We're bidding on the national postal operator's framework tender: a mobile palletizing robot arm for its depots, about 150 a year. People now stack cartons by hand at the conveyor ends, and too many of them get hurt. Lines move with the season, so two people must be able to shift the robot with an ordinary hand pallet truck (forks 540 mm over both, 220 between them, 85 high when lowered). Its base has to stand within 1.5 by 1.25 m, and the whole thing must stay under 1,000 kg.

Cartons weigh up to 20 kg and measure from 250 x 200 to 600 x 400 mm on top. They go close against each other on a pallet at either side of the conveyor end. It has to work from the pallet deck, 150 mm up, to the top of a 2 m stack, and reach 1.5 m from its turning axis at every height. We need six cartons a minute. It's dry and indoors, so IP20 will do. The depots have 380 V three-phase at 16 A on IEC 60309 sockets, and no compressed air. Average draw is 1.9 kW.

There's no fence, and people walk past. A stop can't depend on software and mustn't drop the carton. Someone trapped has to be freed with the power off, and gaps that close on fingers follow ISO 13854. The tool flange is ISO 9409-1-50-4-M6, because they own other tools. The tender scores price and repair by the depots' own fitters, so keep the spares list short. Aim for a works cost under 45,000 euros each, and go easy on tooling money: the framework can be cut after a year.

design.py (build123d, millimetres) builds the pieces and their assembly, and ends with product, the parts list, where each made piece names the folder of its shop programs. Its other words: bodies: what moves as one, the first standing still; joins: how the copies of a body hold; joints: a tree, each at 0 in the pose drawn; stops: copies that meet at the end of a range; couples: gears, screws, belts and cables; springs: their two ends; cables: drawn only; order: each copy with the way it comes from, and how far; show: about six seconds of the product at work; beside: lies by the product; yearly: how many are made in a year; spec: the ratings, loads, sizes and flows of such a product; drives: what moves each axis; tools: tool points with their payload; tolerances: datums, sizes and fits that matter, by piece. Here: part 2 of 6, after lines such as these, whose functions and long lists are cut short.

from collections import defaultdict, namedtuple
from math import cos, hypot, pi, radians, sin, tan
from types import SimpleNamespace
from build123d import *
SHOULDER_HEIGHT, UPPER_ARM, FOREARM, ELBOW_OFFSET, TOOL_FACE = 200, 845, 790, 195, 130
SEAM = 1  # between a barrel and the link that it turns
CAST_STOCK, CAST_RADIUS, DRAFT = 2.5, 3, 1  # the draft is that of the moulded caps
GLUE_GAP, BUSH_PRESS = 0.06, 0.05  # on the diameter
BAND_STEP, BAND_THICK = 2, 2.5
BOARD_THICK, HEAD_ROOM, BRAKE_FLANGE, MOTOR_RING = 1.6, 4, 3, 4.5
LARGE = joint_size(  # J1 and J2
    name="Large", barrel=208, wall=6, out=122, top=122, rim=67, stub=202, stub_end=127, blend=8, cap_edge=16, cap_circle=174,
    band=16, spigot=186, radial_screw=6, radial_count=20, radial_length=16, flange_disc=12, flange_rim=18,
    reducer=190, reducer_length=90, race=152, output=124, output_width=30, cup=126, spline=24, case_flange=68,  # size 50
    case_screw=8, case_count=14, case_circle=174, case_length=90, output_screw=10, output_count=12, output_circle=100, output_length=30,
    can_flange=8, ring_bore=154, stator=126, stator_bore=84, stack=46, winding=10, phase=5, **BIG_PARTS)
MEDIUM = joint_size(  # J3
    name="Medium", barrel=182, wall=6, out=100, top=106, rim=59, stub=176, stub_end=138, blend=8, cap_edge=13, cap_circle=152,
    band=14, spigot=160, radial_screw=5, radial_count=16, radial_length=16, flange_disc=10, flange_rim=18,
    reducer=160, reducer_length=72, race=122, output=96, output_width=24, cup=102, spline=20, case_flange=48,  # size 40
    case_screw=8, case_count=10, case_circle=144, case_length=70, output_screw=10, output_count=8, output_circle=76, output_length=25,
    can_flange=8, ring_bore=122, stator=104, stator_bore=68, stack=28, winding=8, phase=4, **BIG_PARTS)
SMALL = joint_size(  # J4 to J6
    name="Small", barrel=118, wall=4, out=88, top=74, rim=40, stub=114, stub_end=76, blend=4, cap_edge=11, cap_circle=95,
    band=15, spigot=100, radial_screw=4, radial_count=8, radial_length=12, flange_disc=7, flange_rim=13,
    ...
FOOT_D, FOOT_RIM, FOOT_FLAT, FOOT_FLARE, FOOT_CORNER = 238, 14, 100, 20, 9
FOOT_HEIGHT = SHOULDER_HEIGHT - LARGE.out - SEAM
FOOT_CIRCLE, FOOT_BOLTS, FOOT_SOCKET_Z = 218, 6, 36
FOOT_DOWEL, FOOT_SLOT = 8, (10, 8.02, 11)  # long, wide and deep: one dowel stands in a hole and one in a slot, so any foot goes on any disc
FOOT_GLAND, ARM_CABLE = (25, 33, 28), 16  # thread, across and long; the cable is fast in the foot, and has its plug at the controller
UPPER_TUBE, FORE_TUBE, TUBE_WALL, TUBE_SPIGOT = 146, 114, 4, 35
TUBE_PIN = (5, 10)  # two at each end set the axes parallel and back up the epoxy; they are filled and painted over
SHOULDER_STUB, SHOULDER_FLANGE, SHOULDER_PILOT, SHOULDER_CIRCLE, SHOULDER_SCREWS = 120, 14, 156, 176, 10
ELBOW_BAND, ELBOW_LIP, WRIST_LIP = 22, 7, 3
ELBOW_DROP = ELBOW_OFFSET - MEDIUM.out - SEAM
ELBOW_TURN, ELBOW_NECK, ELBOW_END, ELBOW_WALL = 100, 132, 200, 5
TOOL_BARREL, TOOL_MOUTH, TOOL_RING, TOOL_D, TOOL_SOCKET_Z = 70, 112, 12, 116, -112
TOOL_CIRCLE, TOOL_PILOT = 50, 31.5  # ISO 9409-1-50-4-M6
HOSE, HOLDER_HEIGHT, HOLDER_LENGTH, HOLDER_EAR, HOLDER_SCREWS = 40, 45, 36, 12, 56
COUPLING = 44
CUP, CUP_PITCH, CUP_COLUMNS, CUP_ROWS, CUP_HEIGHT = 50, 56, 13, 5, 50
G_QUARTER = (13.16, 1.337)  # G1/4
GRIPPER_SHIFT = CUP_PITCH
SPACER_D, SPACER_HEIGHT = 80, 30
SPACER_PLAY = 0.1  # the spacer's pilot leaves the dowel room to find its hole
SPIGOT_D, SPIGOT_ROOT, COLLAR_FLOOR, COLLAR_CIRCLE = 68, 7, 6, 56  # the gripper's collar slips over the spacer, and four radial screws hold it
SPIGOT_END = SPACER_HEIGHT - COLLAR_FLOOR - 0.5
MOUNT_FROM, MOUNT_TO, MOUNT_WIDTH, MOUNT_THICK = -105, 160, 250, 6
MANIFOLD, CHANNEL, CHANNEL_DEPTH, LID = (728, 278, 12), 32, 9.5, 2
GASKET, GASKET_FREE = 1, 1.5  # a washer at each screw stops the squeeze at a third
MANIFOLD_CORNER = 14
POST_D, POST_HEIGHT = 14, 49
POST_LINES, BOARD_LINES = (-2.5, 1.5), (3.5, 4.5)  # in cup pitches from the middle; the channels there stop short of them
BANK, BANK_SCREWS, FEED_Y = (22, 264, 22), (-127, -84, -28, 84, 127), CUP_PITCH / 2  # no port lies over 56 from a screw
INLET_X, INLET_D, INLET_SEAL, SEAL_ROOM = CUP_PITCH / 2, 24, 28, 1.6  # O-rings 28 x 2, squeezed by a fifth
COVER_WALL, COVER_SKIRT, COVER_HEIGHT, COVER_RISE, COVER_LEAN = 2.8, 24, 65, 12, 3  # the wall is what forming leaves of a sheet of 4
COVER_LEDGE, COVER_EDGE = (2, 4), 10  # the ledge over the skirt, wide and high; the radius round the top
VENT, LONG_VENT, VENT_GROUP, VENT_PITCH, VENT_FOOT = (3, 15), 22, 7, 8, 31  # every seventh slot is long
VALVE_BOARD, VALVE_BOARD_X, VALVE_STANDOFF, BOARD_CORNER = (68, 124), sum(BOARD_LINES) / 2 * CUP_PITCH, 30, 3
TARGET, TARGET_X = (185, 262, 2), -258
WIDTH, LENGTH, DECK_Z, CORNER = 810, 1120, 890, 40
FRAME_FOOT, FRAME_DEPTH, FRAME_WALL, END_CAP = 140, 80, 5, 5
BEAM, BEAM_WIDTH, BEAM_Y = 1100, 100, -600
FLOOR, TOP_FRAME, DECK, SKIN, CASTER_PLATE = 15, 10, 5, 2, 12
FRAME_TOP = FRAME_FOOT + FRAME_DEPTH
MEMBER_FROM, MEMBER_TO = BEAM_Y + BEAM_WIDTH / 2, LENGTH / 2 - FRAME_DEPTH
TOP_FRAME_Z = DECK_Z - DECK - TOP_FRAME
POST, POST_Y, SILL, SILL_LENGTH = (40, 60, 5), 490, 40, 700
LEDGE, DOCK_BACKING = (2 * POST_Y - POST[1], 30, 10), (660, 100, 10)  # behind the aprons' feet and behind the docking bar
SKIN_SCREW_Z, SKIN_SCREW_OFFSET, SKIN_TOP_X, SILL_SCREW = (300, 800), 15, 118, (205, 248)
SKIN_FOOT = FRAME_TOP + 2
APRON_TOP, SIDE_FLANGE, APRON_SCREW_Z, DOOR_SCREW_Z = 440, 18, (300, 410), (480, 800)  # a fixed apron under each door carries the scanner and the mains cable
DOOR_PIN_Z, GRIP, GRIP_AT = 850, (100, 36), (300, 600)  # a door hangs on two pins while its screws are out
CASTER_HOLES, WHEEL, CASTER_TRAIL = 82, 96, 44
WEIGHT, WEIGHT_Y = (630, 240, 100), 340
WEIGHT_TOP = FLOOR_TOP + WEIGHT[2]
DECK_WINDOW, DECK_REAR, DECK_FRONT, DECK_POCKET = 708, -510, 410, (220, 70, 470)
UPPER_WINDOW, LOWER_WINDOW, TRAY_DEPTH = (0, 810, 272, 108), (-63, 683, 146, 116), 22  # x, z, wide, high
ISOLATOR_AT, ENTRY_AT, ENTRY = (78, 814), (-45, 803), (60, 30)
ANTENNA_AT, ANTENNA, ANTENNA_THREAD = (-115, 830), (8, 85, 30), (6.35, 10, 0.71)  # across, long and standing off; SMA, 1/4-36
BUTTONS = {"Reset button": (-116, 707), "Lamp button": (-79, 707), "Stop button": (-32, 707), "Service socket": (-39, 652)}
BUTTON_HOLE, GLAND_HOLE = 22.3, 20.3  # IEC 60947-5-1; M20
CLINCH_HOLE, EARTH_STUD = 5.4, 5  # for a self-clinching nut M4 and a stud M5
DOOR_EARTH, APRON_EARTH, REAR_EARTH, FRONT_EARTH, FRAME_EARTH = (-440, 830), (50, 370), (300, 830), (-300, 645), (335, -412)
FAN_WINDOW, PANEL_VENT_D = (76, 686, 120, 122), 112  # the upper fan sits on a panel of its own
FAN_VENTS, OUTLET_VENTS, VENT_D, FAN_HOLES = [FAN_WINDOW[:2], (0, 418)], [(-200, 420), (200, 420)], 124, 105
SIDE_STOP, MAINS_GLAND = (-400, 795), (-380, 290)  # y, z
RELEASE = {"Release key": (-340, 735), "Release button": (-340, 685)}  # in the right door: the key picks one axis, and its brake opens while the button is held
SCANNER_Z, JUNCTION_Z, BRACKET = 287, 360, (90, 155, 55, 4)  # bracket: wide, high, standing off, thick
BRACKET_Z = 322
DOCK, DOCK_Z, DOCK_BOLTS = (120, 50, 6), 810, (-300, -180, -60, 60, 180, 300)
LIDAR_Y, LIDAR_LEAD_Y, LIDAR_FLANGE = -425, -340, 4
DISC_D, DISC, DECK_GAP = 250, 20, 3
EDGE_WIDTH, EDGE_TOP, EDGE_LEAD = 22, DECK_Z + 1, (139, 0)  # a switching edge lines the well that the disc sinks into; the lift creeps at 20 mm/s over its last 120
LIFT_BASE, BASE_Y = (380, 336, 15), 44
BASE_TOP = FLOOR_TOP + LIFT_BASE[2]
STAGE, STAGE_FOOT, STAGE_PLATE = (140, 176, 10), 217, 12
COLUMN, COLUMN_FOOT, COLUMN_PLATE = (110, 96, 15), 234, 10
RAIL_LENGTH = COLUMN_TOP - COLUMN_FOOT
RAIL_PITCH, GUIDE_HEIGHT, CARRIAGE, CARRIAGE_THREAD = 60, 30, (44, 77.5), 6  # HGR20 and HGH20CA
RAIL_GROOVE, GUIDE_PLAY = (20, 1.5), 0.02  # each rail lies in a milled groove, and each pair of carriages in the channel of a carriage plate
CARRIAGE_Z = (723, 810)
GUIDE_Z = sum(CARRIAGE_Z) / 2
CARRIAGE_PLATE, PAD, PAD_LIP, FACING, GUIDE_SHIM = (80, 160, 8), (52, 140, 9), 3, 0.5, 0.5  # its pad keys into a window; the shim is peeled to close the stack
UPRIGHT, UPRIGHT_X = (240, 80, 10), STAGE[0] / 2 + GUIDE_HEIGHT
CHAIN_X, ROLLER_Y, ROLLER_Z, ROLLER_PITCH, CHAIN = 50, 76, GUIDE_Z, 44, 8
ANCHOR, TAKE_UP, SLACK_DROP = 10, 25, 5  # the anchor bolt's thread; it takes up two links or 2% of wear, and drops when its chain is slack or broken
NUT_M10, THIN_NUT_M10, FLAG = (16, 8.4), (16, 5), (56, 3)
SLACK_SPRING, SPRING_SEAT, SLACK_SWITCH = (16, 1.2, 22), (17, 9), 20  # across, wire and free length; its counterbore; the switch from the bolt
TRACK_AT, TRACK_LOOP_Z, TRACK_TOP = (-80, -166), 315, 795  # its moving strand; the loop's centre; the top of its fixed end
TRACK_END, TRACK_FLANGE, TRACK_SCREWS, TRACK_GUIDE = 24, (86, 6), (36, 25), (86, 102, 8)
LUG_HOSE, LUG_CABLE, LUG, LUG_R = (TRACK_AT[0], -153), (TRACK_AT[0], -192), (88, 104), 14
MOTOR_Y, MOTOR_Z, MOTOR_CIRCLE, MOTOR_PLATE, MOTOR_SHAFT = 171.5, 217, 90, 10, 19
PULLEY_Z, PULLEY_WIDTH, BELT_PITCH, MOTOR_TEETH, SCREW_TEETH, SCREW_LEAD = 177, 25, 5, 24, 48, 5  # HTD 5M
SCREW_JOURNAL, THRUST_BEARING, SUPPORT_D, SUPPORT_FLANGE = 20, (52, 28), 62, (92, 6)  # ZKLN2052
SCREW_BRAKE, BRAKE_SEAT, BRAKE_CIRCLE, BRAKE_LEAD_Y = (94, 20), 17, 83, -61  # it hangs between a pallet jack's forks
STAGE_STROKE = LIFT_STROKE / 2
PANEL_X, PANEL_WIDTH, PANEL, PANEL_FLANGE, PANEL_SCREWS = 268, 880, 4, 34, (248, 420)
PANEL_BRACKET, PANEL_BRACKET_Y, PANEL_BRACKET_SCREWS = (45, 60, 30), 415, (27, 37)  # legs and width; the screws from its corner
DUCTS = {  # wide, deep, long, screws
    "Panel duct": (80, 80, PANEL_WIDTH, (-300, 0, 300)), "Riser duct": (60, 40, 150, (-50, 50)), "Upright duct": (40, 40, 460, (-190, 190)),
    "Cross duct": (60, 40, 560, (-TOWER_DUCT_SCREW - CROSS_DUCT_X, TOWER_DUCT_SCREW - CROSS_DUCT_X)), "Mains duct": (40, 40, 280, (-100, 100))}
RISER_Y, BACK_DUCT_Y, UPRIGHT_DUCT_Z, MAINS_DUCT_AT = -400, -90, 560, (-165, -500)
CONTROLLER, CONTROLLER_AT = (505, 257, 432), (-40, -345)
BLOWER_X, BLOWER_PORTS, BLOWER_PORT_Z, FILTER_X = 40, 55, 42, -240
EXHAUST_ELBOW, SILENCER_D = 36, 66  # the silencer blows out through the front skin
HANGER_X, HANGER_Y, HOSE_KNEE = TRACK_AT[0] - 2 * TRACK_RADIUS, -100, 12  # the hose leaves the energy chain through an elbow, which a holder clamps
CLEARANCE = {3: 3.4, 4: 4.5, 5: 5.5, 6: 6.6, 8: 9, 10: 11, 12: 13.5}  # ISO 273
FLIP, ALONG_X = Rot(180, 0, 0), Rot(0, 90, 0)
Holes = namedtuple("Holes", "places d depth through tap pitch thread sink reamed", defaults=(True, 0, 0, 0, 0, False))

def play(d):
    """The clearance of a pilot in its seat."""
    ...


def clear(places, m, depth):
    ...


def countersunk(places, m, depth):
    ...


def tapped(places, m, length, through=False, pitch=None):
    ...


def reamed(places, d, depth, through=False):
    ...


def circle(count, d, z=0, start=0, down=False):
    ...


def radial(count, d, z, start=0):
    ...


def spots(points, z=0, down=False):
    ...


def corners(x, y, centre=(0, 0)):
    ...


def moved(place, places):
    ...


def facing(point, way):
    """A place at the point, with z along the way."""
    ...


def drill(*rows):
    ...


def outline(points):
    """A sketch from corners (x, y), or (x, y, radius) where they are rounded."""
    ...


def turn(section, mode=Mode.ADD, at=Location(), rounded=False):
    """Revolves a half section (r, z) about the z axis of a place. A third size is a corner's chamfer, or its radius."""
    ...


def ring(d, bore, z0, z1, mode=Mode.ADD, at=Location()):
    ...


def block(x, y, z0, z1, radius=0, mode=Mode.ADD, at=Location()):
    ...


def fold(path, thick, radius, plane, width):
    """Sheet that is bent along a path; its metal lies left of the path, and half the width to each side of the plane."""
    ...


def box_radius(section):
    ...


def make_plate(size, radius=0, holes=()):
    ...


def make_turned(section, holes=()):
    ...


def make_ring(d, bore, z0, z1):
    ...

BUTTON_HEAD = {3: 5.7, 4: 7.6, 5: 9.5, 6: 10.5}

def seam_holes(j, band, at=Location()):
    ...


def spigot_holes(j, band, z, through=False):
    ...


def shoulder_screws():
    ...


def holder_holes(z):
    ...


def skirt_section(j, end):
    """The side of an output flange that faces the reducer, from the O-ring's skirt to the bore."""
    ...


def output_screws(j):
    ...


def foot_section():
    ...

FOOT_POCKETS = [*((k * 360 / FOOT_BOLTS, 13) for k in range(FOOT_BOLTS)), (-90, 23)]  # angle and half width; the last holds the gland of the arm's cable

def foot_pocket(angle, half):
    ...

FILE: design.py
def foot_dowels(z, down=False):
    return circle(2, FOOT_CIRCLE, z, 30, down)


def foot_socket():
    return radial(1, 2 * FOOT_FLAT, FOOT_SOCKET_Z, -90)


def foot_holes():
    return [clear(circle(FOOT_BOLTS, FOOT_CIRCLE, FOOT_RIM), 10, FOOT_RIM), reamed(foot_dowels(0, True)[:1], FOOT_DOWEL, 12),
            tapped(foot_socket(), FOOT_GLAND[0], FOOT_FLAT - LARGE.spigot / 2 + 0.5, True, 1.5), seam_holes(LARGE, LARGE.band, Pos(0, 0, FOOT_HEIGHT))]


def make_foot():
    with BuildPart() as foot:
        turn(foot_section(), at=Rot(0, 0, 90))
        for pocket in FOOT_POCKETS:
            extrude(Pos(0, 0, FOOT_RIM) * foot_pocket(*pocket), FOOT_HEIGHT, dir=(0, 0, 1), mode=Mode.SUBTRACT)
        with BuildSketch(Plane(foot_dowels(0)[1])):
            SlotOverall(*FOOT_SLOT[:2])
        extrude(amount=FOOT_SLOT[2], mode=Mode.SUBTRACT)
        drill(*foot_holes())
    return foot.part


def make_connector(thread, reach, body, length):
    """A round socket that screws into a wall, with its plug; z = 0 on the wall."""
    return make_turned([(0, -reach), (thread / 2, -reach), (thread / 2, 0), (body / 2, 0), (body / 2, 0.2 * length),
                        (body / 2 - 1.5, 0.2 * length), (body / 2 - 1.5, 0.3 * length),
                        (body / 2, 0.3 * length), (body / 2, 0.65 * length), (body / 3, length), (0, length)])


def make_foot_gland():
    """z = 0 on the wall."""
    (thread, body, length), bore, reach = FOOT_GLAND, ARM_CABLE / 2, FOOT_FLAT - LARGE.spigot / 2
    return make_turned([(bore, -reach), (thread / 2, -reach), (thread / 2, 0), (body / 2, 0), (body / 2, 5), (thread / 2, 5), (thread / 2, 9),
                        (body / 2, 9, 1), (body / 2, length, 5), (bore, length)])


def tube_spigot(tube):
    return tube / 2 - TUBE_WALL - 0.2  # the gap takes the epoxy and the raw bore's scatter


def tube_pins(d, root):
    """Across a spigot whose root lies at that height."""
    return radial(2, d, root + TUBE_SPIGOT / 2, 90)


def spigot_pin_holes(tube, root, at=Location()):
    return reamed(moved(at, tube_pins(2 * tube_spigot(tube), root)), TUBE_PIN[0], TUBE_WALL + 2, True)


def shoulder_flange_section():
    pilot, spigot, top = (SHOULDER_PILOT - play(SHOULDER_PILOT)) / 2, tube_spigot(UPPER_TUBE), SHOULDER_FLANGE + TUBE_SPIGOT
    return [(spigot - 5, -4, 0.5), (pilot, -4, 0.5), (pilot, 0), (LARGE.stub / 2, 0, 0.4), (LARGE.stub / 2, SHOULDER_FLANGE, 1),
            (spigot, SHOULDER_FLANGE), (spigot, top, 1), (spigot - 5, top, 0.5)]


def shoulder_flange_holes():
    return [countersunk(moved(Pos(0, 0, SHOULDER_FLANGE), shoulder_screws()), 8, SHOULDER_FLANGE), spigot_pin_holes(UPPER_TUBE, SHOULDER_FLANGE)]


def make_shoulder_flange():
    return make_turned(shoulder_flange_section(), shoulder_flange_holes())


def tube_end_section(j, band, lip, collar, tube):
    """A tube's end that goes into a stub; z = 0 at the stub's end."""
    seat, spigot, top = (j.spigot - play(j.spigot)) / 2, tube_spigot(tube), lip + TUBE_SPIGOT
    bore = seat - j.radial_length + (j.stub - j.spigot) / 2 - BAND_STEP - 1
    inner = [(spigot - 4, top, 0.5), (spigot - 4, lip + 4 * (spigot - 4 > bore)), (bore, lip + 4 if spigot - 4 > bore else 0)]
    return [(bore, -band + 0.5, 0.5), (seat, -band + 0.5, 0.8), (seat, 0), (collar / 2, 0),
            (collar / 2, lip, 0.5 * (collar > tube) or 0.2), (spigot, lip), (spigot, top, 1), *inner]


ELBOW_FLANGE = (MEDIUM, ELBOW_BAND, ELBOW_LIP, MEDIUM.stub + 4, UPPER_TUBE)
WRIST_FLANGE = (SMALL, SMALL.band, WRIST_LIP, FORE_TUBE, FORE_TUBE)


def tube_end_holes(j, band, lip, _, tube):
    return [spigot_holes(j, band, 0, True), spigot_pin_holes(tube, lip)]


def make_tube_end(*sizes):
    return make_turned(tube_end_section(*sizes), tube_end_holes(*sizes))


def arm_tube_holes(d, length):
    return [reamed(tube_pins(d, 0) + tube_pins(d, length - TUBE_SPIGOT), TUBE_PIN[0], TUBE_WALL, True)]


def make_arm_tube(d, length):
    with BuildPart() as tube:
        ring(d, d - 2 * TUBE_WALL, 0, length)
        drill(*arm_tube_holes(d, length))
    return tube.part


ELBOW_AXIS = Pos(0, 0, -ELBOW_DROP) * ALONG_X  # z along the forearm


def elbow_bend(wall):
    """Round sections that swing a quarter turn about the elbow's throat."""
    r, band = MEDIUM.stub / 2, MEDIUM.band
    sections = []
    for angle in range(0, 91, 15):
        c, s = cos(radians(angle)), sin(radians(angle))
        throat = Vector(ELBOW_TURN - (ELBOW_TURN - r) * c, 0, -band - (ELBOW_DROP - ELBOW_NECK / 2 - band) * s)
        back = Vector(ELBOW_TURN - (ELBOW_TURN + r) * c, 0, -band - (ELBOW_DROP + ELBOW_NECK / 2 - band) * s)
        across = (throat - back).normalized()
        with BuildSketch(Plane((throat + back) / 2, across, across.cross(Vector(0, 1, 0)))) as section:
            Circle((throat - back).length / 2 - wall)
        sections.append(section.sketch)
    with BuildPart() as bend:
        loft(sections)
    return bend.part


def elbow_neck(wall):
    with BuildPart() as neck:
        with BuildSketch(Plane(ELBOW_AXIS * Rot(0, 0, 180) * Plane.XZ.location)):
            with BuildLine():
                flank = Spline((ELBOW_NECK / 2 - wall, ELBOW_TURN), (FORE_TUBE / 2 - wall, ELBOW_END - 15 * bool(wall)), tangents=((0, 1), (0, 1)))
                Polyline(flank @ 1, (0, (flank @ 1).Y), (0, ELBOW_TURN), flank @ 0)
            make_face()
        revolve(axis=Axis.Z.located(ELBOW_AXIS))
    return neck.part


def elbow_skin(stock=0):
    with BuildPart() as skin:
        add([elbow_bend(0), elbow_neck(0)])
        ring(MEDIUM.stub - (0 if stock else 2 * BAND_STEP), 0, -MEDIUM.band, stock)
        end = ELBOW_END + TUBE_SPIGOT + stock
        turn([(0, ELBOW_END), (FORE_TUBE / 2 if stock else tube_spigot(FORE_TUBE), ELBOW_END),
              (FORE_TUBE / 2 - 2, end) if stock else (tube_spigot(FORE_TUBE), end, 1), (0, end)], at=ELBOW_AXIS * Rot(0, 0, 180))
    return skin.part


def elbow_room(reach=10):
    land, bore = MEDIUM.spigot / 2 - CAST_STOCK, tube_spigot(FORE_TUBE) - ELBOW_WALL
    with BuildPart() as room:
        add([elbow_bend(ELBOW_WALL), elbow_neck(ELBOW_WALL)])
        turn([(0, -MEDIUM.band), (land, -MEDIUM.band), (land, reach), (0, reach)])
        turn([(0, ELBOW_END - 15), (FORE_TUBE / 2 - ELBOW_WALL, ELBOW_END - 15), (bore, ELBOW_END - 6), (bore, ELBOW_END + TUBE_SPIGOT + reach),
              (0, ELBOW_END + TUBE_SPIGOT + reach)], at=ELBOW_AXIS * Rot(0, 0, 180))
    return room.part


def elbow_holes():
    return [seam_holes(MEDIUM, MEDIUM.band), spigot_pin_holes(FORE_TUBE, ELBOW_END, ELBOW_AXIS)]


def make_elbow():
    with BuildPart() as elbow:
        add(elbow_skin())
        add(elbow_room(), mode=Mode.SUBTRACT)
        turn([(0, 0), (MEDIUM.spigot / 2 + 0.5, 0), (MEDIUM.spigot / 2, -0.5), (MEDIUM.spigot / 2, -MEDIUM.band - 1), (0, -MEDIUM.band - 1)], Mode.SUBTRACT)
        drill(*elbow_holes())
    return elbow.part


def wrist_ring_section():
    top, foot, spigot = -TOOL_BARREL, -TOOL_BARREL - TOOL_RING, (TOOL_MOUTH - 2 * GLUE_GAP) / 2
    return [(SMALL.mouth / 2, foot, 0.5), (SMALL.barrel / 2, foot, 0.5), (SMALL.barrel / 2, top),
            (spigot, top), (spigot, top + 7, 0.4), (SMALL.mouth / 2, top + 7)]


def tool_flange_section():
    j, end = SMALL, TOOL_BARREL + TOOL_RING
    under = -j.out - j.flange_disc
    return [((j.tube + 1) / 2, under, 0.3), (TOOL_PILOT / 2, under), (TOOL_PILOT / 2, -TOOL_FACE, 0.5),
            (TOOL_D / 2, -TOOL_FACE, 1.5), (TOOL_D / 2, -end - SEAM, 0.5), (j.mouth / 2 - 0.5, -end - SEAM),
            *skirt_section(j, end)]


def tool_screws(z, down=False):
    return circle(4, TOOL_CIRCLE, z, 45, down)


def tool_dowel(z, down=False):
    return circle(1, TOOL_CIRCLE, z, 0, down)


def tool_socket():
    return radial(1, TOOL_D, TOOL_SOCKET_Z, 270)


TOOL_TURN = 22.5  # the reducer's screws lie between the tool's


def tool_counterbores():
    return Holes(circle(SMALL.output_count, SMALL.output_circle, -TOOL_FACE, TOOL_TURN, True), 9.5, TOOL_FACE - SMALL.out - SMALL.flange_disc, False)


def tool_flange_holes():
    return [clear(moved(Rot(0, 0, TOOL_TURN), output_screws(SMALL)), SMALL.output_screw, SMALL.flange_disc), tapped(tool_screws(-TOOL_FACE, True), 6, 13),
            reamed(tool_dowel(-TOOL_FACE, True), 6, 8), Holes(tool_socket(), 7, (TOOL_D - TOOL_PILOT) / 2 + 0.5, tap=8, pitch=1, thread=10)]


def make_tool_flange():
    return make_turned(tool_flange_section(), [tool_counterbores(), *tool_flange_holes()])


# ---------------------------------------------------------------- Hose clamps; x along the hose in the holder's halves, z in the other pieces
def make_clamp_liner(tube):
    return make_ring(tube + 4, tube, -13, 13)


def make_band_clamp(tube, hose):
    """T-bolt band with a saddle on +x."""
    r, top = tube / 2 + 2, hose - HOLDER_HEIGHT
    with BuildPart() as clamp:
        ring(2 * r + 3, 0, -7, 7)
        block(14, 34, r - 4, top - 12, at=ALONG_X)
        block(26, HOLDER_SCREWS + 14, top - 12, top, 3, at=ALONG_X)
        for side in (-14, 14):
            ring(12, 0, -7, 7, at=Pos(-r - 5, side, 0))
        ring(6, 0, -24, 24, at=Pos(-r - 7, 0, 0) * Rot(90, 0, 0))
        ring(2 * r, 0, -20, 20, Mode.SUBTRACT)
        drill(Holes(moved(ALONG_X, holder_holes(top)), 5, 12))
    return clamp.part


def make_holder_half(cap):
    """z = 0 on the saddle. The two screws draw the cap onto the hose."""
    wide, r = HOLDER_SCREWS + 14, HOSE / 2 + 0.5
    foot, top = (HOLDER_HEIGHT, HOLDER_HEIGHT + r + 7) if cap else (0, HOLDER_HEIGHT)
    with BuildPart() as half:
        block(HOLDER_LENGTH, wide, foot, foot + HOLDER_EAR if cap else top, 6)
        if cap:
            ring(2 * r + 14, 0, -HOLDER_LENGTH / 2, HOLDER_LENGTH / 2, at=Pos(0, 0, HOLDER_HEIGHT) * ALONG_X)
            split(bisect_by=Plane.XY.offset(foot), keep=Keep.TOP)
            drill(Holes(holder_holes(top), 10, top - foot - HOLDER_EAR, False))
        else:
            block(12, 34, -HOLDER_LENGTH, HOLDER_LENGTH, 4, Mode.SUBTRACT, Pos(0, 0, 12) * ALONG_X)
        ring(2 * r, 0, -HOLDER_LENGTH, HOLDER_LENGTH, Mode.SUBTRACT, Pos(0, 0, HOLDER_HEIGHT) * ALONG_X)
        drill(clear(holder_holes(top), 5, top))
    return half.part


def make_hose_coupling():
    """It lets the last length of hose turn with the wrist."""
    r = HOSE / 2
    return make_turned([(r, -HOLDER_LENGTH), (r + 0.5, -HOLDER_LENGTH), (r + 0.5, 0), (r + 4, 0, 1), (r + 4, 12), (r + 2, 12), (r + 2, 16), (r + 5, 16, 1),
                        (r + 5, COUPLING - 12, 1), (r + 3, COUPLING - 12), (r + 3, COUPLING, 1), (r, COUPLING)])


# ---------------------------------------------------------------- Gripper; x = 0 at the middle cup, but for spacer and mount plate
CUP_X = [(k - (CUP_COLUMNS - 1) / 2) * CUP_PITCH for k in range(CUP_COLUMNS)]
CUP_Y = [(k - (CUP_ROWS - 1) / 2) * CUP_PITCH for k in range(CUP_ROWS)]
CUP_SPOTS = [(x, y) for x in CUP_X for y in CUP_Y]
BANK_SPOTS = [(x, y) for x in CUP_X for y in BANK_SCREWS]
POST_SPOTS = [(line * CUP_PITCH, y) for line in POST_LINES for y in (CUP_Y[0], CUP_Y[-1])]
BOARD_SPOTS = [(line * CUP_PITCH, y) for line in BOARD_LINES for y in (CUP_Y[1], CUP_Y[-2])]
INLET_SCREWS = [(INLET_X, -32), (INLET_X, 32)]
COVER_SCREWS, COVER_SCREW_Z, COVER_GAP = (2 * CUP_PITCH - 12, 6 * CUP_PITCH - 12), MANIFOLD[2] / 2, 1
TARGET_SPOTS = corners(75, 110, (TARGET_X, 0))


def channels():
    """Each from end to end of its centre line: the one that feeds the banks, and its branches between the cups. The lands between them take the banks' screws."""
    reach_x, reach_y = MANIFOLD[0] / 2 - 10 - CHANNEL / 2, MANIFOLD[1] / 2 - 14 - CHANNEL / 2
    short = {**dict.fromkeys(POST_LINES, 1.5 * CUP_PITCH), **dict.fromkeys(BOARD_LINES, CUP_PITCH / 2)}
    branches = [(x + CUP_PITCH / 2, short.get(x / CUP_PITCH + 0.5, reach_y)) for x in CUP_X[:-1]]
    return [((-reach_x, FEED_Y), (reach_x, FEED_Y))] + [((x, -reach), (x, reach)) for x, reach in branches]


def cover_screws(y):
    return [facing((end * x, side * y, COVER_SCREW_Z), (0, side, 0)) for x in COVER_SCREWS for end in (-1, 1) for side in (-1, 1)]

def manifold_holes():
    high = MANIFOLD[2]
    return [tapped(spots(CUP_SPOTS, high), G_QUARTER[0], high, True, G_QUARTER[1])._replace(d=11.8),
            tapped(spots(BANK_SPOTS, high), 4, high, True), tapped(spots(POST_SPOTS, high), 6, high, True),
            tapped(spots(BOARD_SPOTS, high), 3, 7),
            tapped(cover_screws(MANIFOLD[1] / 2), 3, 7)]


def make_manifold():
    with BuildPart() as manifold:
        block(MANIFOLD[0], MANIFOLD[1], 0, MANIFOLD[2], MANIFOLD_CORNER)
        with BuildSketch(Plane.XY.offset(MANIFOLD[2])):
            for a, b in channels():
                SlotCenterPoint((Vector(a) + Vector(b)) / 2, b, CHANNEL)
        extrude(amount=-CHANNEL_DEPTH, mode=Mode.SUBTRACT)
        drill(*manifold_holes())
    return manifold.part


def lid_holes(thick):
    feeds = [(x, FEED_Y) for x in CUP_X]
    return [Holes(spots(CUP_SPOTS + feeds, thick), 8, thick), Holes(spots(POST_SPOTS, thick), POST_D + 0.6, thick),
            Holes(spots([(INLET_X, 0)], thick), INLET_D, thick)]


def make_lid():
    return make_plate((*MANIFOLD[:2], LID), MANIFOLD_CORNER, lid_holes(LID) + [clear(spots(BANK_SPOTS, LID), 4, LID), clear(spots(BOARD_SPOTS, LID), 3, LID)])


def make_gasket():
    washers = Holes(spots(BANK_SPOTS + BOARD_SPOTS, GASKET_FREE), 10.4, GASKET_FREE)
    return make_plate((*MANIFOLD[:2], GASKET_FREE), MANIFOLD_CORNER, [*lid_holes(GASKET_FREE), washers])


def make_cup():
    """Bellows cup on a G1/4 stem; z = 0 on the manifold."""
    r = CUP / 2
    folds = [(10, -10), (r - 1, -18), (15, -26), (r - 1, -34), (15, -42), (r, -CUP_HEIGHT)]
    return make_turned([(4, 10), (G_QUARTER[0] / 2, 10), (G_QUARTER[0] / 2, 0), (10, 0), *folds,
                        (r - 2, -CUP_HEIGHT), *[(x - 3, z) for x, z in folds[-2::-1]], (4, -10)])


def make_valve_bank():
    """Five 3/2 valves on one rail, fed through one port in its foot. They latch, so a carton stays on when the stop cuts the 48 V."""
    with BuildPart() as bank:
        block(BANK[0], BANK[1], 0, 10, 2)
        for y in CUP_Y:
            block(BANK[0] - 4, 20 if abs(y) > 100 else 36, 10, BANK[2], at=Pos(0, y, 0))
        drill(Holes(spots([(0, y) for y in (*CUP_Y, FEED_Y)], 0, True), 8, 6, False), clear(spots([(0, y) for y in BANK_SCREWS], 10), 4, 10))
    return bank.part


def post_section(d, bore, height):
    return [(bore / 2, 0, 0.3), (d / 2, 0, 0.4), (d / 2, height, 0.4), (bore / 2, height, 0.3)]


def spacer_section():
    pilot, spigot = (TOOL_PILOT - SPACER_PLAY) / 2, (SPIGOT_D - play(SPIGOT_D)) / 2
    return [(11, -SPIGOT_END, 0.5), (spigot, -SPIGOT_END, 0.8), (spigot, -SPIGOT_ROOT), (SPACER_D / 2, -SPIGOT_ROOT, 0.3), (SPACER_D / 2, 0, 0.8),
            (pilot, 0), (pilot, 4, 0.6), (11, 4, 0.5)]


def coupling_screws(d):
    return radial(4, d, -(SPIGOT_ROOT + SPACER_HEIGHT - COLLAR_FLOOR) / 2, TOOL_TURN)


def spacer_holes():
    return [countersunk(tool_screws(-SPIGOT_END, True), 6, SPIGOT_END), reamed(tool_dowel(0), 6, 11), tapped(coupling_screws(SPIGOT_D), 5, 11.5)]


def make_spacer():
    return make_turned(spacer_section(), spacer_holes())


def collar_section():
    floor = COLLAR_FLOOR - SPACER_HEIGHT
    return [(18, -SPACER_HEIGHT, 0.5), (SPACER_D / 2, -SPACER_HEIGHT, 0.8), (SPACER_D / 2, -SPIGOT_ROOT, 0.3), (SPIGOT_D / 2, -SPIGOT_ROOT, 0.6),
            (SPIGOT_D / 2, floor), (18, floor, 0.5)]


def collar_screws(z):
    return circle(4, COLLAR_CIRCLE, z, 45, True)


def collar_dowels(z):
    return circle(2, COLLAR_CIRCLE, z, 0, True)


def collar_holes():
    return [tapped(collar_screws(-SPACER_HEIGHT), 6, COLLAR_FLOOR, True), reamed(collar_dowels(-SPACER_HEIGHT), 5, COLLAR_FLOOR, True),
            countersunk(coupling_screws(SPACER_D), 5, (SPACER_D - SPIGOT_D) / 2)]


def make_collar():
    return make_turned(collar_section(), collar_holes())


def shifted(points):
    return [(x + GRIPPER_SHIFT, y) for x, y in points]


MOUNT_LEAD, LEAD_HOLE = (-45, -94), 16  # the M8 plug passes, and a split grommet closes it


def mount_plate_holes():
    t = MOUNT_THICK
    return [countersunk(collar_screws(0) + spots(shifted(POST_SPOTS), t), 6, t), reamed(collar_dowels(0), 5, t, True),
            tapped(spots(shifted(INLET_SCREWS), t), 5, t, True), Holes(spots([MOUNT_LEAD], t), LEAD_HOLE, t)]


def make_mount_plate():
    with BuildPart() as plate:
        block(MOUNT_TO - MOUNT_FROM, MOUNT_WIDTH, 0, MOUNT_THICK, 8, at=Pos((MOUNT_FROM + MOUNT_TO) / 2, 0, 0))
        drill(*mount_plate_holes(), Holes(spots(shifted([(INLET_X, 0)]), MOUNT_THICK), INLET_SEAL + 0.4, MOUNT_THICK))
    return plate.part


INLET_TILT, INLET_REACH, INLET_KNEE, HOSE_GRIP = 55, 36, 12, 20
SPOUT = Pos(0, 0, INLET_KNEE) * Rot(0, INLET_TILT, 0)


def sleeve_section():
    """It leads the vacuum from the lid to the mount plate, with an O-ring at each end; z = 0 on the lid."""
    bore, neck, r, top = INLET_D / 2, INLET_SEAL / 2, INLET_SEAL / 2 + 2.5, POST_HEIGHT - GASKET - LID
    return [(bore, 0, 0.3), (neck, 0, 0.3), (neck, SEAL_ROOM), (r, SEAL_ROOM), (r, top - SEAL_ROOM),
            (neck, top - SEAL_ROOM), (neck, top + 4, 0.8), (bore, top + 4, 0.3)]


def hose_socket(bore, z):
    """The half section of a push-in socket for the corrugated hose, from its floor."""
    return [(HOSE / 2 + 4, z - 8), (HOSE / 2 + 4, z + HOSE_GRIP, 1), (HOSE / 2 + 0.2, z + HOSE_GRIP, 1), (HOSE / 2 + 0.2, z), (bore / 2, z)]


def make_inlet():
    """Flanged hose elbow; z = 0 on the mount plate."""
    with BuildPart() as inlet:
        with Locations(SPOUT.position):
            Sphere(19)
        split(bisect_by=Plane.XY.offset(1), keep=Keep.TOP)
        block(40, 78, 0, 4, 12)
        turn([(INLET_D / 2, 5), (17, 5), (17, INLET_REACH - 8), *hose_socket(INLET_D, INLET_REACH)], at=SPOUT)
        ring(INLET_D, 0, 0, INLET_KNEE, Mode.SUBTRACT)
        ring(INLET_D, 0, 0, INLET_REACH, Mode.SUBTRACT, SPOUT)
        with Locations(SPOUT.position):
            Sphere(INLET_D / 2 + 1, mode=Mode.SUBTRACT)
        drill(clear(spots([(0, y) for _, y in INLET_SCREWS], 4), 5, 4))
    return inlet.part


def cover_body(under):
    """The whole cover, or the tool that it is formed over: a skirt, a ledge, leaning sides, and a raised end over the valve board."""
    top, ramp, (ledge, slope) = COVER_HEIGHT - under, MOUNT_TO - GRIPPER_SHIFT + 16 + under / 4, COVER_LEDGE
    skirt, above = COVER_SKIRT - under / 4, 2 * COVER_HEIGHT
    drawn_in = skirt * tan(radians(COVER_LEAN))
    with BuildPart() as body:
        for z, inset in ((0, 0), (skirt, drawn_in), (skirt + slope, drawn_in + ledge),
                         (skirt + slope + above, drawn_in + ledge + above * tan(radians(COVER_LEAN)))):
            gap = COVER_GAP + COVER_WALL - under - inset
            with BuildSketch(Plane.XY.offset(z)):
                RectangleRounded(MANIFOLD[0] + 2 * gap, MANIFOLD[1] + 2 * gap, MANIFOLD_CORNER + gap)
        loft(ruled=True)
        long, wide, _ = MANIFOLD
        roof = outline([(-long, top), (ramp, top, 20 + under), (ramp + 25, top + COVER_RISE, 20 - under), (long, top + COVER_RISE), (long, 200), (-long, 200)])
        extrude(Plane.XZ.offset(-wide).location * roof, 2 * wide, dir=(0, -1, 0), mode=Mode.SUBTRACT)
        rim = [e for e in body.edges() if e.bounding_box().min.Z > top - 0.1]
        fillet([e for e in rim if e.bounding_box().size.Y < 100 or abs(e.center().X) > long / 2 - 20], COVER_EDGE - under)
    return body.part


COVER_FACE = MANIFOLD[1] / 2 + COVER_GAP + COVER_WALL - (COVER_SCREW_Z - BUTTON_HEAD[3] / 2) * tan(radians(COVER_LEAN))  # under the lower edge of a screw's head
COVER_SIDES = [(turned, *(size / 2 for size in MANIFOLD[:2][::way_round])) for turned, way_round in ((0, 1), (90, -1), (180, 1), (270, -1))]  # turn, half length, reach
COVER_WINDOW, WINDOW_X = (MOUNT_TO - MOUNT_FROM + 1, MOUNT_WIDTH + 1, 8.5), (MOUNT_FROM + MOUNT_TO) / 2 - GRIPPER_SHIFT


def vents(half):
    """The place and length of each slot along one side."""
    count = int((half - 20) / VENT_PITCH)
    return [(k * VENT_PITCH, VENT[1] if k % VENT_GROUP else LONG_VENT) for k in range(-count, count + 1)]


def cover_holes():
    return [clear(cover_screws(COVER_FACE) + spots(TARGET_SPOTS, COVER_HEIGHT), 3, COVER_WALL + 1)]


def make_cover():
    """Vacuum formed and routed; z = 0 at the manifold's foot."""
    with BuildPart() as cover:
        add(cover_body(0))
        add(cover_body(COVER_WALL), mode=Mode.SUBTRACT)
        for turned, half, reach in COVER_SIDES:
            with BuildSketch(Plane(Rot(0, 0, turned) * Plane.XZ.offset(reach - 6).location)):
                for length in (VENT[1], LONG_VENT):
                    with Locations(*[(x, VENT_FOOT + length / 2) for x, long in vents(half) if long == length]):
                        SlotOverall(length, VENT[0], rotation=90)
            extrude(amount=12, mode=Mode.SUBTRACT)
        block(*COVER_WINDOW[:2], COVER_HEIGHT - 2 * COVER_WALL, COVER_HEIGHT + COVER_WALL, COVER_WINDOW[2], Mode.SUBTRACT, Pos(WINDOW_X, 0, 0))
        drill(*cover_holes())
    return cover.part


def make_target():
    """The plate by which the camera finds the gripper."""
    return make_plate(TARGET, 4, [clear(spots([(x - TARGET_X, y) for x, y in TARGET_SPOTS], TARGET[2]), 3, TARGET[2])])


VALVE_SOCKETS = {"tool": Pos(-26, -16, BOARD_THICK) * Rot(0, 0, 180), "valves": Pos(-26, 16, BOARD_THICK) * Rot(0, 0, 180)}


def valve_board_holes():
    return [(x - VALVE_BOARD_X, y) for x, y in BOARD_SPOTS]


def make_valve_board():
    return make_plate((*VALVE_BOARD, BOARD_THICK), BOARD_CORNER, [Holes(spots(valve_board_holes(), BOARD_THICK), 3.2, BOARD_THICK)])


# ---------------------------------------------------------------- Frame
BEAM_TUBE, MEMBER_TUBE, SILL_TUBE = (FRAME_DEPTH, BEAM_WIDTH, FRAME_WALL), (FRAME_DEPTH, FRAME_DEPTH, FRAME_WALL), (SILL, SILL, POST[2])
BEAM_LENGTH, CROSS_LENGTH, MEMBER_LENGTH, POST_LENGTH = BEAM - 2 * END_CAP, WIDTH - 2 * END_CAP, MEMBER_TO - MEMBER_FROM, TOP_FRAME_Z - FRAME_TOP
POST_X, SILL_Y = WIDTH / 2 - SKIN - POST[0] / 2, LENGTH / 2 - SKIN - SILL / 2
FLOOR_Y = (MEMBER_FROM + MEMBER_TO) / 2
BASE_BOLTS = [(x, y) for x in (-150, 150) for y in (-70, 70, 190)]
WEIGHT_BOLTS = corners(200, 70)
DECK_SEAM = 1
DECK_BOLTS = [(side * x, y) for side in (-1, 1) for x in (230, 300) for y in (-430, 430)]
RIM_SCREWS = [(side * x, y) for side in (-1, 1) for x, y in ((378, -400), (378, -20), (378, 20), (378, 400), (372, -532), (372, 532), (200, 505))]
PLATE_SCREWS = [(side * 342, y) for side in (-1, 1) for y in (-20, 20, 395)]
LIDAR_SCREWS = [(-39, LIDAR_Y), (39, LIDAR_Y)]


def post_holes():
    def outside(heights):
        return [Pos(POST[0] / 2, side * SKIN_SCREW_OFFSET, z - FRAME_TOP) * ALONG_X for side in (-1, 1) for z in heights]
    inside = [facing((-POST[0] / 2, 0, UPRIGHT_DUCT_Z + z - FRAME_TOP), (-1, 0, 0)) for z in DUCTS["Upright duct"][3]]
    return [tapped(outside(sorted({*SKIN_SCREW_Z, *APRON_SCREW_Z, *DOOR_SCREW_Z})), 5, POST[2], True), reamed(outside([DOOR_PIN_Z]), 6, POST[2], True),
            tapped(inside, 4, POST[2], True)]


def sill_holes():
    return [tapped([facing((FRAME_TOP + SILL / 2 - SILL_SCREW[1], -SILL / 2, SILL_LENGTH / 2 + side * SILL_SCREW[0]), (0, -1, 0)) for side in (-1, 1)],
                   5, POST[2], True)]


def dock_holes():
    return [tapped([facing((0, -DOCK[0] / 2, CROSS_LENGTH / 2 + x), (0, -1, 0)) for x in DOCK_BOLTS], 6, DOCK[2], True)]


def make_door_ledge():
    """Two notches clear the apron's lower clinch nuts."""
    long, high, t = LEDGE
    with BuildPart() as ledge:
        block(long, high, 0, t, 1)
        for nut in bracket_screws(0)[::2]:
            block(14, high + 6, 0, t, 4, Mode.SUBTRACT, Pos(nut.position.X, -high / 2, 0))
    return ledge.part


def dock_backing_holes():
    _, high, t = DOCK_BACKING
    return [clear(spots([(x, DOCK_Z - TOP_FRAME_Z + high / 2) for x in DOCK_BOLTS], t), 6, t)]


def make_dock_backing():
    """It hangs from the top frame, and takes the docking bar's knocks off the skin."""
    return make_plate(DOCK_BACKING, 2, dock_backing_holes())


DOCK_TUBE = (DOCK[1], DOCK[0], DOCK[2])


def make_end_cap(tube):
    return make_plate((*tube[:2], END_CAP), box_radius(tube))


def caster_plate_holes():
    return [tapped(spots(corners(CASTER_HOLES / 2, CASTER_HOLES / 2), 0, True), 8, CASTER_PLATE, True)]


def make_caster_plate():
    return make_plate((110, 106, CASTER_PLATE), 6, caster_plate_holes())


def floor_holes():
    weights = [(x, y + side * WEIGHT_Y) for x, y in WEIGHT_BOLTS for side in (-1, 1)]
    return [clear(spots(weights, FLOOR), 12, FLOOR), tapped(spots(BASE_BOLTS, FLOOR), 12, FLOOR, True)]


def make_floor():
    with BuildPart() as floor:
        block(WIDTH - 2 * FRAME_DEPTH, MEMBER_LENGTH, 0, FLOOR, 8, at=Pos(0, FLOOR_Y, 0))
        with BuildSketch():
            Circle(6 - BRAKE_LEAD_Y)
            with Locations(*base_anchors(0)):
                Circle(FLAG[0] / 2 + 4)
            with GridLocations(2 * 255, 22, 2, 19):
                SlotOverall(110, 11)  # the warm air leaves here; no finger passes
        extrude(amount=FLOOR, mode=Mode.SUBTRACT)
        drill(*floor_holes())
    return floor.part


CONTROLLER_EARS = corners(CONTROLLER[0] / 2 + 9, 80)
BLOWER_FEET, FILTER_FEET = corners(45, 100), [(-55, -55), (55, 55)]
FILTER_Y = WEIGHT_Y - BLOWER_PORTS


def weight_holes(end):
    """One piece for each end: the rear one carries the controller, the front one the vacuum plant."""
    def on_top(points, x, y):
        return spots([(a + x, b + y - end * WEIGHT_Y) for a, b in points], WEIGHT[2])
    if end < 0:
        carried = [tapped(on_top(CONTROLLER_EARS, *CONTROLLER_AT), 6, 12)]
    else:
        carried = [tapped(on_top(BLOWER_FEET, BLOWER_X, WEIGHT_Y), 8, 14), tapped(on_top(FILTER_FEET, FILTER_X, FILTER_Y + 10), 6, 12)]
    return [tapped(spots(WEIGHT_BOLTS, 0, True), 12, 24), tapped(on_top([(PANEL_SCREWS[0], end * PANEL_SCREWS[1])], 0, 0), 6, 12), *carried]


def make_counterweight(end):
    return make_plate(WEIGHT, 20, weight_holes(end))


def hanger_place(z):
    return Pos(HANGER_X, HANGER_Y, z) * Rot(0, 0, 90) * FLIP


def top_frame_holes():
    t = TOP_FRAME
    edge = [facing((side * SKIN_TOP_X, end * (LENGTH / 2 - SKIN), t / 2), (0, end, 0)) for side in (-1, 1) for end in (-1, 1)]
    return [tapped(spots(DECK_BOLTS + [(PANEL_X + PANEL_BRACKET_SCREWS[0], end * PANEL_BRACKET_Y) for end in (-1, 1)], t), 6, t, True),
            tapped(spots([*RIM_SCREWS, *PLATE_SCREWS, FRAME_EARTH], t), 5, t, True),
            tapped(moved(hanger_place(0) * FLIP, holder_holes(t)) + moved(Pos(HANGER_X, TRACK_AT[1], 0), track_screws(t)), 5, t, True),
            tapped(moved(Pos(0, 0, -TOP_FRAME_Z), duct_seats(TOP_DUCTS)), 4, t, True), tapped(edge, 4, 10)]


def make_top_frame():
    x, front, rear = 328, 383, -390
    tab, near, far = HANGER_X + TRACK_SCREWS[0] + 12, HANGER_Y + 25, TRACK_AT[1] - TRACK_SCREWS[1] - 15  # it carries the energy chain's fixed end
    window = [(-x, rear, 10), (x, rear, 10), (x, front, 10), (-x, front, 10), (-x, near, 10), (tab, near, 10), (tab, far, 10), (-x, far, 10)]
    with BuildPart() as frame:
        block(WIDTH - 2 * SKIN, LENGTH - 2 * SKIN, 0, TOP_FRAME, CORNER - SKIN + 0.5)
        extrude(outline(window), TOP_FRAME, dir=(0, 0, 1), mode=Mode.SUBTRACT)
        drill(*top_frame_holes())
    return frame.part


# ---------------------------------------------------------------- Casters; z = 0 on the floor, the wheel trails along x
CASTER_TOP = FRAME_FOOT - CASTER_PLATE


def make_caster_top():
    with BuildPart() as top:
        block(100, 100, CASTER_TOP - 6, CASTER_TOP, 10)
        ring(74, 0, CASTER_TOP - 18, CASTER_TOP - 6)
        drill(clear(spots(corners(CASTER_HOLES / 2, CASTER_HOLES / 2), CASTER_TOP), 8, 6))
    return top.part


def make_caster_fork():
    top, hub = CASTER_TOP - 18.05, Pos(CASTER_TRAIL, 0, WHEEL / 2) * Rot(90, 0, 0)
    with BuildPart() as fork:
        extrude(Plane.XZ.offset(-32).location * outline([(-36, top), (-44, 70, 20), (-44, 26, 6), (CASTER_TRAIL + 18, 26, 16),
                                                         (CASTER_TRAIL + 18, 62, 16), (34, 84, 10), (34, top)]), 64, dir=(0, -1, 0))
        turn([(0, 26), (34, 26, 3), (34, 52, 4), (28, 58), (0, 58)], at=Pos(-36, 0, 0))
        ring(26, 0, -34, 34, at=hub)
        ring(WHEEL + 6, 12, -18, 18, Mode.SUBTRACT, hub)
        block(50, 90, 60, 76, mode=Mode.SUBTRACT, at=Pos(-42, 0, 0))
        ring(52, 0, 61, 75, at=Pos(-36, 0, 0))  # the thumb wheel that lowers the pad
        ring(16, 0, 50, 80, at=Pos(-30, 0, 0))
    return fork.part


def make_caster_pad():
    return make_turned([(0, 0), (34, 0, 2), (34, 18, 5), (12, 18), (12, 26), (0, 26)])


def make_caster_wheel():
    return make_turned([(6.05, -17.9), (14, -17.9), (14, -12), (34, -12), (34, -17), (WHEEL / 2, -17, 4),
                        (WHEEL / 2, 17, 4), (34, 17), (34, 12), (14, 12), (14, 17.9), (6.05, 17.9)])


# ---------------------------------------------------------------- Skins and deck
SKIN_TOP = DECK_Z - DECK
DOOR_WIDTH = 2 * POST_Y - 2


def on_end(points, out=0):
    """Places (x, z) on the outside of an end skin, which faces -y."""
    return [facing((x, -LENGTH / 2 - out, z), (0, -1, 0)) for x, z in points]


def skin_screws():
    returns = [facing((side * WIDTH / 2, -POST_Y - SKIN_SCREW_OFFSET, z), (side, 0, 0)) for side in (-1, 1) for z in SKIN_SCREW_Z]
    return on_end([(side * SILL_SCREW[0], SILL_SCREW[1]) for side in (-1, 1)]) + returns


def skin_top_screws():
    return on_end([(side * SKIN_TOP_X, TOP_FRAME_Z + TOP_FRAME / 2) for side in (-1, 1)])


def fan_screws(x, z):
    return on_end([(x + s * FAN_HOLES / 2, z + s * FAN_HOLES / 2) for s in (-1, 1)])


def vent_slots(x, z, d):
    """A round vent of two columns of slots."""
    with BuildSketch() as vent:
        for row in range(-int((d - 8) / 18), int((d - 8) / 18) + 1):
            reach = round(((d / 2) ** 2 - (9 * row) ** 2) ** 0.5)
            with Locations(*[(x + side * (reach + 2) / 2, z + 9 * row) for side in (-1, 1)]):
                Rectangle(reach - 2, 5)
    return vent.sketch


def make_end_skin(rear):
    x, y = WIDTH / 2, LENGTH / 2
    with BuildPart() as skin:
        fold([(-x, -POST_Y), (-x, -y), (x, -y), (x, -POST_Y)], SKIN, CORNER - SKIN, Plane.XY.offset((SKIN_FOOT + SKIN_TOP) / 2), SKIN_TOP - SKIN_FOOT)
        with BuildSketch(Plane.XZ.offset(y)):
            add([vent_slots(*at, VENT_D) for at in (FAN_VENTS[1:] if rear else OUTLET_VENTS)])
            for cx, cz, wide, high in (UPPER_WINDOW, LOWER_WINDOW, FAN_WINDOW) if rear else ():
                with Locations((cx, cz)):
                    RectangleRounded(wide, high, 4)
        extrude(amount=-SKIN, mode=Mode.SUBTRACT)
        drill(clear(skin_screws(), 5, SKIN), clear(skin_top_screws(), 4, SKIN), Holes(on_end([REAR_EARTH if rear else FRONT_EARTH]), EARTH_STUD, SKIN))
        if rear:
            drill(clear(fan_screws(*FAN_VENTS[1]), 4, SKIN))
        else:
            exhaust = (EXHAUST_ELBOW - BLOWER_MOUTH - BLOWER_X, WEIGHT_TOP + BLOWER_PORT_Z)
            drill(clear(on_end([(x, DOCK_Z) for x in DOCK_BOLTS]), 6, SKIN), Holes(on_end([exhaust]), SILENCER_D + 4, SKIN))
    return skin.part


def make_fan_panel():
    """It lies behind its window; z = 0 on its back."""
    with BuildPart() as panel:
        block(FAN_WINDOW[2] + 6, FAN_WINDOW[3] + 10, 0, SKIN, 2)
        extrude(vent_slots(0, 0, PANEL_VENT_D), SKIN, mode=Mode.SUBTRACT)
        drill(clear(spots([(s * FAN_HOLES / 2, s * FAN_HOLES / 2) for s in (-1, 1)], SKIN), 4, SKIN))
    return panel.part


def make_tray(window, cutouts):
    """The sunk panel behind a window; z = 0 on its back, and its flanges stand toward +z."""
    x, y = window[2] / 2 + SKIN, window[3] / 2 + SKIN
    with BuildPart() as tray:
        fold([(-x, TRAY_DEPTH), (-x, 0), (x, 0), (x, TRAY_DEPTH)], SKIN, SKIN, Plane.XZ, 2 * y - 5 * SKIN)
        fold([(-y, TRAY_DEPTH), (-y, 0), (y, 0), (y, TRAY_DEPTH)], SKIN, SKIN, Plane.YZ, 2 * x - 5 * SKIN)
        with BuildSketch():
            for (cx, cz), size in cutouts:
                with Locations((cx - window[0], cz - window[1])):
                    Rectangle(*size) if isinstance(size, tuple) else Circle(size / 2)
        extrude(amount=SKIN, mode=Mode.SUBTRACT)
    return tray.part


ISOLATOR_SCREWS = [(-24, -24), (24, 24)]


def make_upper_tray():
    return make_tray(UPPER_WINDOW, [(ENTRY_AT, ENTRY), (ISOLATOR_AT, 12), (ANTENNA_AT, 6.5),
                                    *[((ISOLATOR_AT[0] + x, ISOLATOR_AT[1] + z), CLEARANCE[4]) for x, z in ISOLATOR_SCREWS]])


def make_lower_tray():
    return make_tray(LOWER_WINDOW, [(at, BUTTON_HOLE) for at in BUTTONS.values()])


def bracket_screws(z):
    return spots(corners(30, BRACKET[1] / 2 + 13), z)


def side_spots(heights, z=SKIN):
    return spots([(side * (POST_Y - SKIN_SCREW_OFFSET), high) for side in (-1, 1) for high in heights], z)


FLANGE_LENGTH, GRIP_SPOTS = 2 * POST_Y - POST[1] - 8, [(side * GRIP_AT[0], GRIP_AT[1]) for side in (-1, 1)]


def make_apron(side):
    """Seen from outside, y upward from the floor. Its top is folded in between the posts; the left one takes the mains cable."""
    bend = APRON_TOP - 2 * SKIN
    with BuildPart() as apron:
        block(DOOR_WIDTH, bend - SKIN_FOOT, 0, SKIN, 2, at=Pos(0, (bend + SKIN_FOOT) / 2, 0))
        fold([(SKIN_FOOT, 0), (APRON_TOP - SKIN, 0), (APRON_TOP - SKIN, -SIDE_FLANGE)], SKIN, SKIN, Plane.YZ, FLANGE_LENGTH)
        drill(clear(side_spots(APRON_SCREW_Z), 5, SKIN), Holes(moved(Pos(0, BRACKET_Z, 0), bracket_screws(SKIN)), CLINCH_HOLE, SKIN))
        for (y, z), d in [((0, JUNCTION_Z), 12), (APRON_EARTH, EARTH_STUD), *[(MAINS_GLAND, GLAND_HOLE)] * (side < 0)]:
            drill(Holes(spots([(side * y, z)], SKIN), d, SKIN))
    return apron.part


def make_door(side):
    """Seen from outside, y upward from the floor. Its foot is folded in between the posts."""
    foot = APRON_TOP + 2
    bend = foot + 2 * SKIN
    with BuildPart() as door:
        block(DOOR_WIDTH, SKIN_TOP - bend, 0, SKIN, 2, at=Pos(0, (SKIN_TOP + bend) / 2, 0))
        fold([(foot + SKIN, -SIDE_FLANGE), (foot + SKIN, 0), (SKIN_TOP, 0)], SKIN, SKIN, Plane.YZ, FLANGE_LENGTH)
        for place in spots(GRIP_SPOTS):
            block(*GRIP, 0, SKIN, 4, Mode.SUBTRACT, place)
        drill(clear(side_spots(DOOR_SCREW_Z), 5, SKIN), clear(side_spots([DOOR_PIN_Z]), 6, SKIN))
        for (y, z), d in ((SIDE_STOP, BUTTON_HOLE), (DOOR_EARTH, EARTH_STUD), *[(at, BUTTON_HOLE) for at in RELEASE.values() if side > 0]):
            drill(Holes(spots([(side * y, z)], SKIN), d, SKIN))
    return door.part


def make_grip():
    """z = 0 on the door's face."""
    wide, high = GRIP
    with BuildPart() as grip:
        block(wide + 8, high + 8, 0, 2, 6)
        block(wide, high, -14, 0, 4)
        block(wide - 20, high + 1.2, -SKIN - 3, -SKIN)
        block(wide - 4, high - 4, -12, 2, 2, Mode.SUBTRACT)
    return grip.part


SCANNER_SCREWS, JUNCTION_SCREWS = [(-32, -32), (32, 32)], [(-24, -22), (24, 22)]


def bracket_holes():
    points = [(x, y + SCANNER_Z - BRACKET_Z) for x, y in SCANNER_SCREWS] + [(x, y + JUNCTION_Z - BRACKET_Z) for x, y in JUNCTION_SCREWS]
    return [tapped(spots(points, BRACKET[2]), 4, BRACKET[3], True)]


def make_scanner_bracket():
    wide, high, out, t = BRACKET
    y, flange = high / 2 - t, high / 2 + 24
    with BuildPart() as bracket:
        fold([(-flange, 0), (-y, 0), (-y, out - t), (y, out - t), (y, 0), (flange, 0)], t, t, Plane.YZ, wide)
        drill(clear(bracket_screws(t), 4, t), Holes(spots([(0, JUNCTION_Z - BRACKET_Z)], out), 12, t), *bracket_holes())
    return bracket.part

def disc_outline(grow=0):
    with BuildSketch() as disc:
        Circle(DISC_D / 2 + grow)
        (x, y), half, r = TRACK_AT, LUG[0] / 2 + grow, LUG_R + grow
        end = y - LUG[1] / 2 - grow
        add(outline([(x - half, 0), (x - half, end, r), (x + half, end, r), (x + half, 0)]))
    return disc.sketch


def deck_frame_holes():
    return [countersunk(spots(RIM_SCREWS, DECK), 5, DECK)]


def make_deck_frame():
    with BuildPart() as deck:
        block(WIDTH, LENGTH, 0, DECK, CORNER)
        block(DECK_WINDOW, DECK_FRONT - DECK_REAR, 0, DECK, 3, Mode.SUBTRACT, Pos(0, (DECK_FRONT + DECK_REAR) / 2, 0))
        block(*DECK_POCKET[:2], 0, DECK, 5, Mode.SUBTRACT, Pos(0, DECK_POCKET[2], 0))
        drill(clear(spots([p for p in DECK_BOLTS if p[1] > 0], DECK), 6, DECK), *deck_frame_holes())
    return deck.part


def deck_plate_holes(end):
    return [countersunk(spots([p for p in PLATE_SCREWS if p[1] * end > 0], DECK), 5, DECK), *[tapped(spots(LIDAR_SCREWS, DECK), 4, DECK, True)] * (end < 0)]


def make_deck_plate(end):
    far = (DECK_FRONT if end > 0 else DECK_REAR) - end * DECK_SEAM
    with BuildPart() as plate:
        block(DECK_WINDOW - 2 * DECK_SEAM, abs(far) - DECK_SEAM / 2, 0, DECK, 3, at=Pos(0, (far + end * DECK_SEAM / 2) / 2, 0))
        extrude(disc_outline(DECK_GAP + EDGE_WIDTH + 0.5), DECK, dir=(0, 0, 1), mode=Mode.SUBTRACT)
        if end < 0:
            drill(clear(spots([p for p in DECK_BOLTS if p[1] < 0], DECK), 6, DECK), Holes(spots([(0, LIDAR_LEAD_Y)], DECK), 12, DECK))
        drill(*deck_plate_holes(end))
    return plate.part


# ---------------------------------------------------------------- Lift
COLUMN_FOOT_SCREWS, STAGE_FOOT_SCREWS = corners(47.5, 20), corners(65, 50)
COLUMN_TOP_SCREWS, COLUMN_DOWELS = COLUMN_FOOT_SCREWS + corners(28, 40.5), [(-46, -39), (46, 39)]  # the dowels take J1's torque, and are reamed through the disc
RAIL_Z = [COLUMN_FOOT + RAIL_LENGTH % RAIL_PITCH / 2 + k * RAIL_PITCH for k in range(RAIL_LENGTH // RAIL_PITCH + 1)]
CARRIAGE_SCREWS, PLATE_BOLTS = corners(16, 18), corners(33.5, 22) + corners(33.5, 66)
BASE_BUFFERS, STAGE_BUFFERS = [(-62, 0), (62, 0)], [(-45, 0), (45, 0)]
STOP_Y, STOP_X = 45, -50
SWITCH_Y, SWITCH_Z = -45, (STAGE_FOOT - STAGE_PLATE / 2, STAGE_FOOT - STAGE_PLATE / 2 + STAGE_STROKE)
MOTOR_POSTS = corners(52, 32, (0, MOTOR_Y))
MOTOR_POST = MOTOR_Z - MOTOR_PLATE - BASE_TOP
NUT_CIRCLE, SUPPORT_CIRCLE = 51, 76
BEARING_TOP = PULLEY_Z - 8
BEARING_FOOT = BEARING_TOP - THRUST_BEARING[1]
COLUMN_STOP = 10  # the stop screw's thread
BRAKE_TOP = BEARING_FOOT - 6
PAD_HEIGHT = STAGE[2] + RAIL_GROOVE[1] - FACING + GUIDE_SHIM  # from a carriage's back to its plate's flange
STAGE_FACE, UPRIGHT_FACE = (Plane((0, y - FACING, GUIDE_Z - foot), (-1, 0, 0), (0, 1, 0)).location  # the faces milled for the carriage plates; y is up
                            for y, foot in ((STAGE[1] / 2, STAGE_FOOT), (UPRIGHT[2], BASE_TOP)))
PLATE_SEAT = (CARRIAGE_PLATE[0] + 2, CARRIAGE_PLATE[1] + 20, 9)  # wide, long, corner


def both_sides(places):
    return places + moved(Rot(0, 0, 180), places)


def base_anchors(z):
    return both_sides(spots([(CHAIN_X, ROLLER_Y + ROLLER_PITCH / 2)], z))


def slack_switches(z):
    return [anchor * Pos(SLACK_SWITCH, 0, 0) for anchor in base_anchors(z)]


def brake_screws(z):
    return circle(4, BRAKE_CIRCLE, z, down=True)


def lift_base_holes():
    t = LIFT_BASE[2]
    return [clear(spots(BASE_BOLTS, t), 12, t), tapped(spots(BASE_BUFFERS + MOTOR_POSTS, t) + circle(4, SUPPORT_CIRCLE, t, 45), 6, t, True),
            clear(base_anchors(t), ANCHOR, t), tapped(slack_switches(t), 12, t, True, 1), tapped(brake_screws(0), 5, t, True),
            Holes(spots([(0, BRAKE_LEAD_Y)], t), 10, t)]


def make_lift_base():
    with BuildPart() as base:
        block(LIFT_BASE[0], LIFT_BASE[1], 0, LIFT_BASE[2], 10, at=Pos(0, BASE_Y, 0))
        ring(SUPPORT_D + 0.4, 0, 0, LIFT_BASE[2], Mode.SUBTRACT)
        drill(*lift_base_holes(), Holes([anchor * FLIP for anchor in base_anchors(0)], *SPRING_SEAT, False))
    return base.part


def plate_seat(face):
    """The milled face and window that take a carriage plate."""
    block(*PLATE_SEAT[:2], 0, FACING + 1, PLATE_SEAT[2], Mode.SUBTRACT, face)
    block(*PAD[:2], -STAGE[2], 0, PAD[2], Mode.SUBTRACT, face)


def plate_bolt_holes(faces):
    return tapped([face * place for face in faces for place in spots(PLATE_BOLTS)], 5, STAGE[2] - FACING, True)


def rail_groove(seat, length):
    block(RAIL_GROOVE[0] + GUIDE_PLAY, 3 * length, 0, 2 * RAIL_GROOVE[1], mode=Mode.SUBTRACT, at=seat)


def carriage_screws(z):
    return spots([(x, y + middle - GUIDE_Z) for middle in CARRIAGE_Z for x, y in CARRIAGE_SCREWS], z)
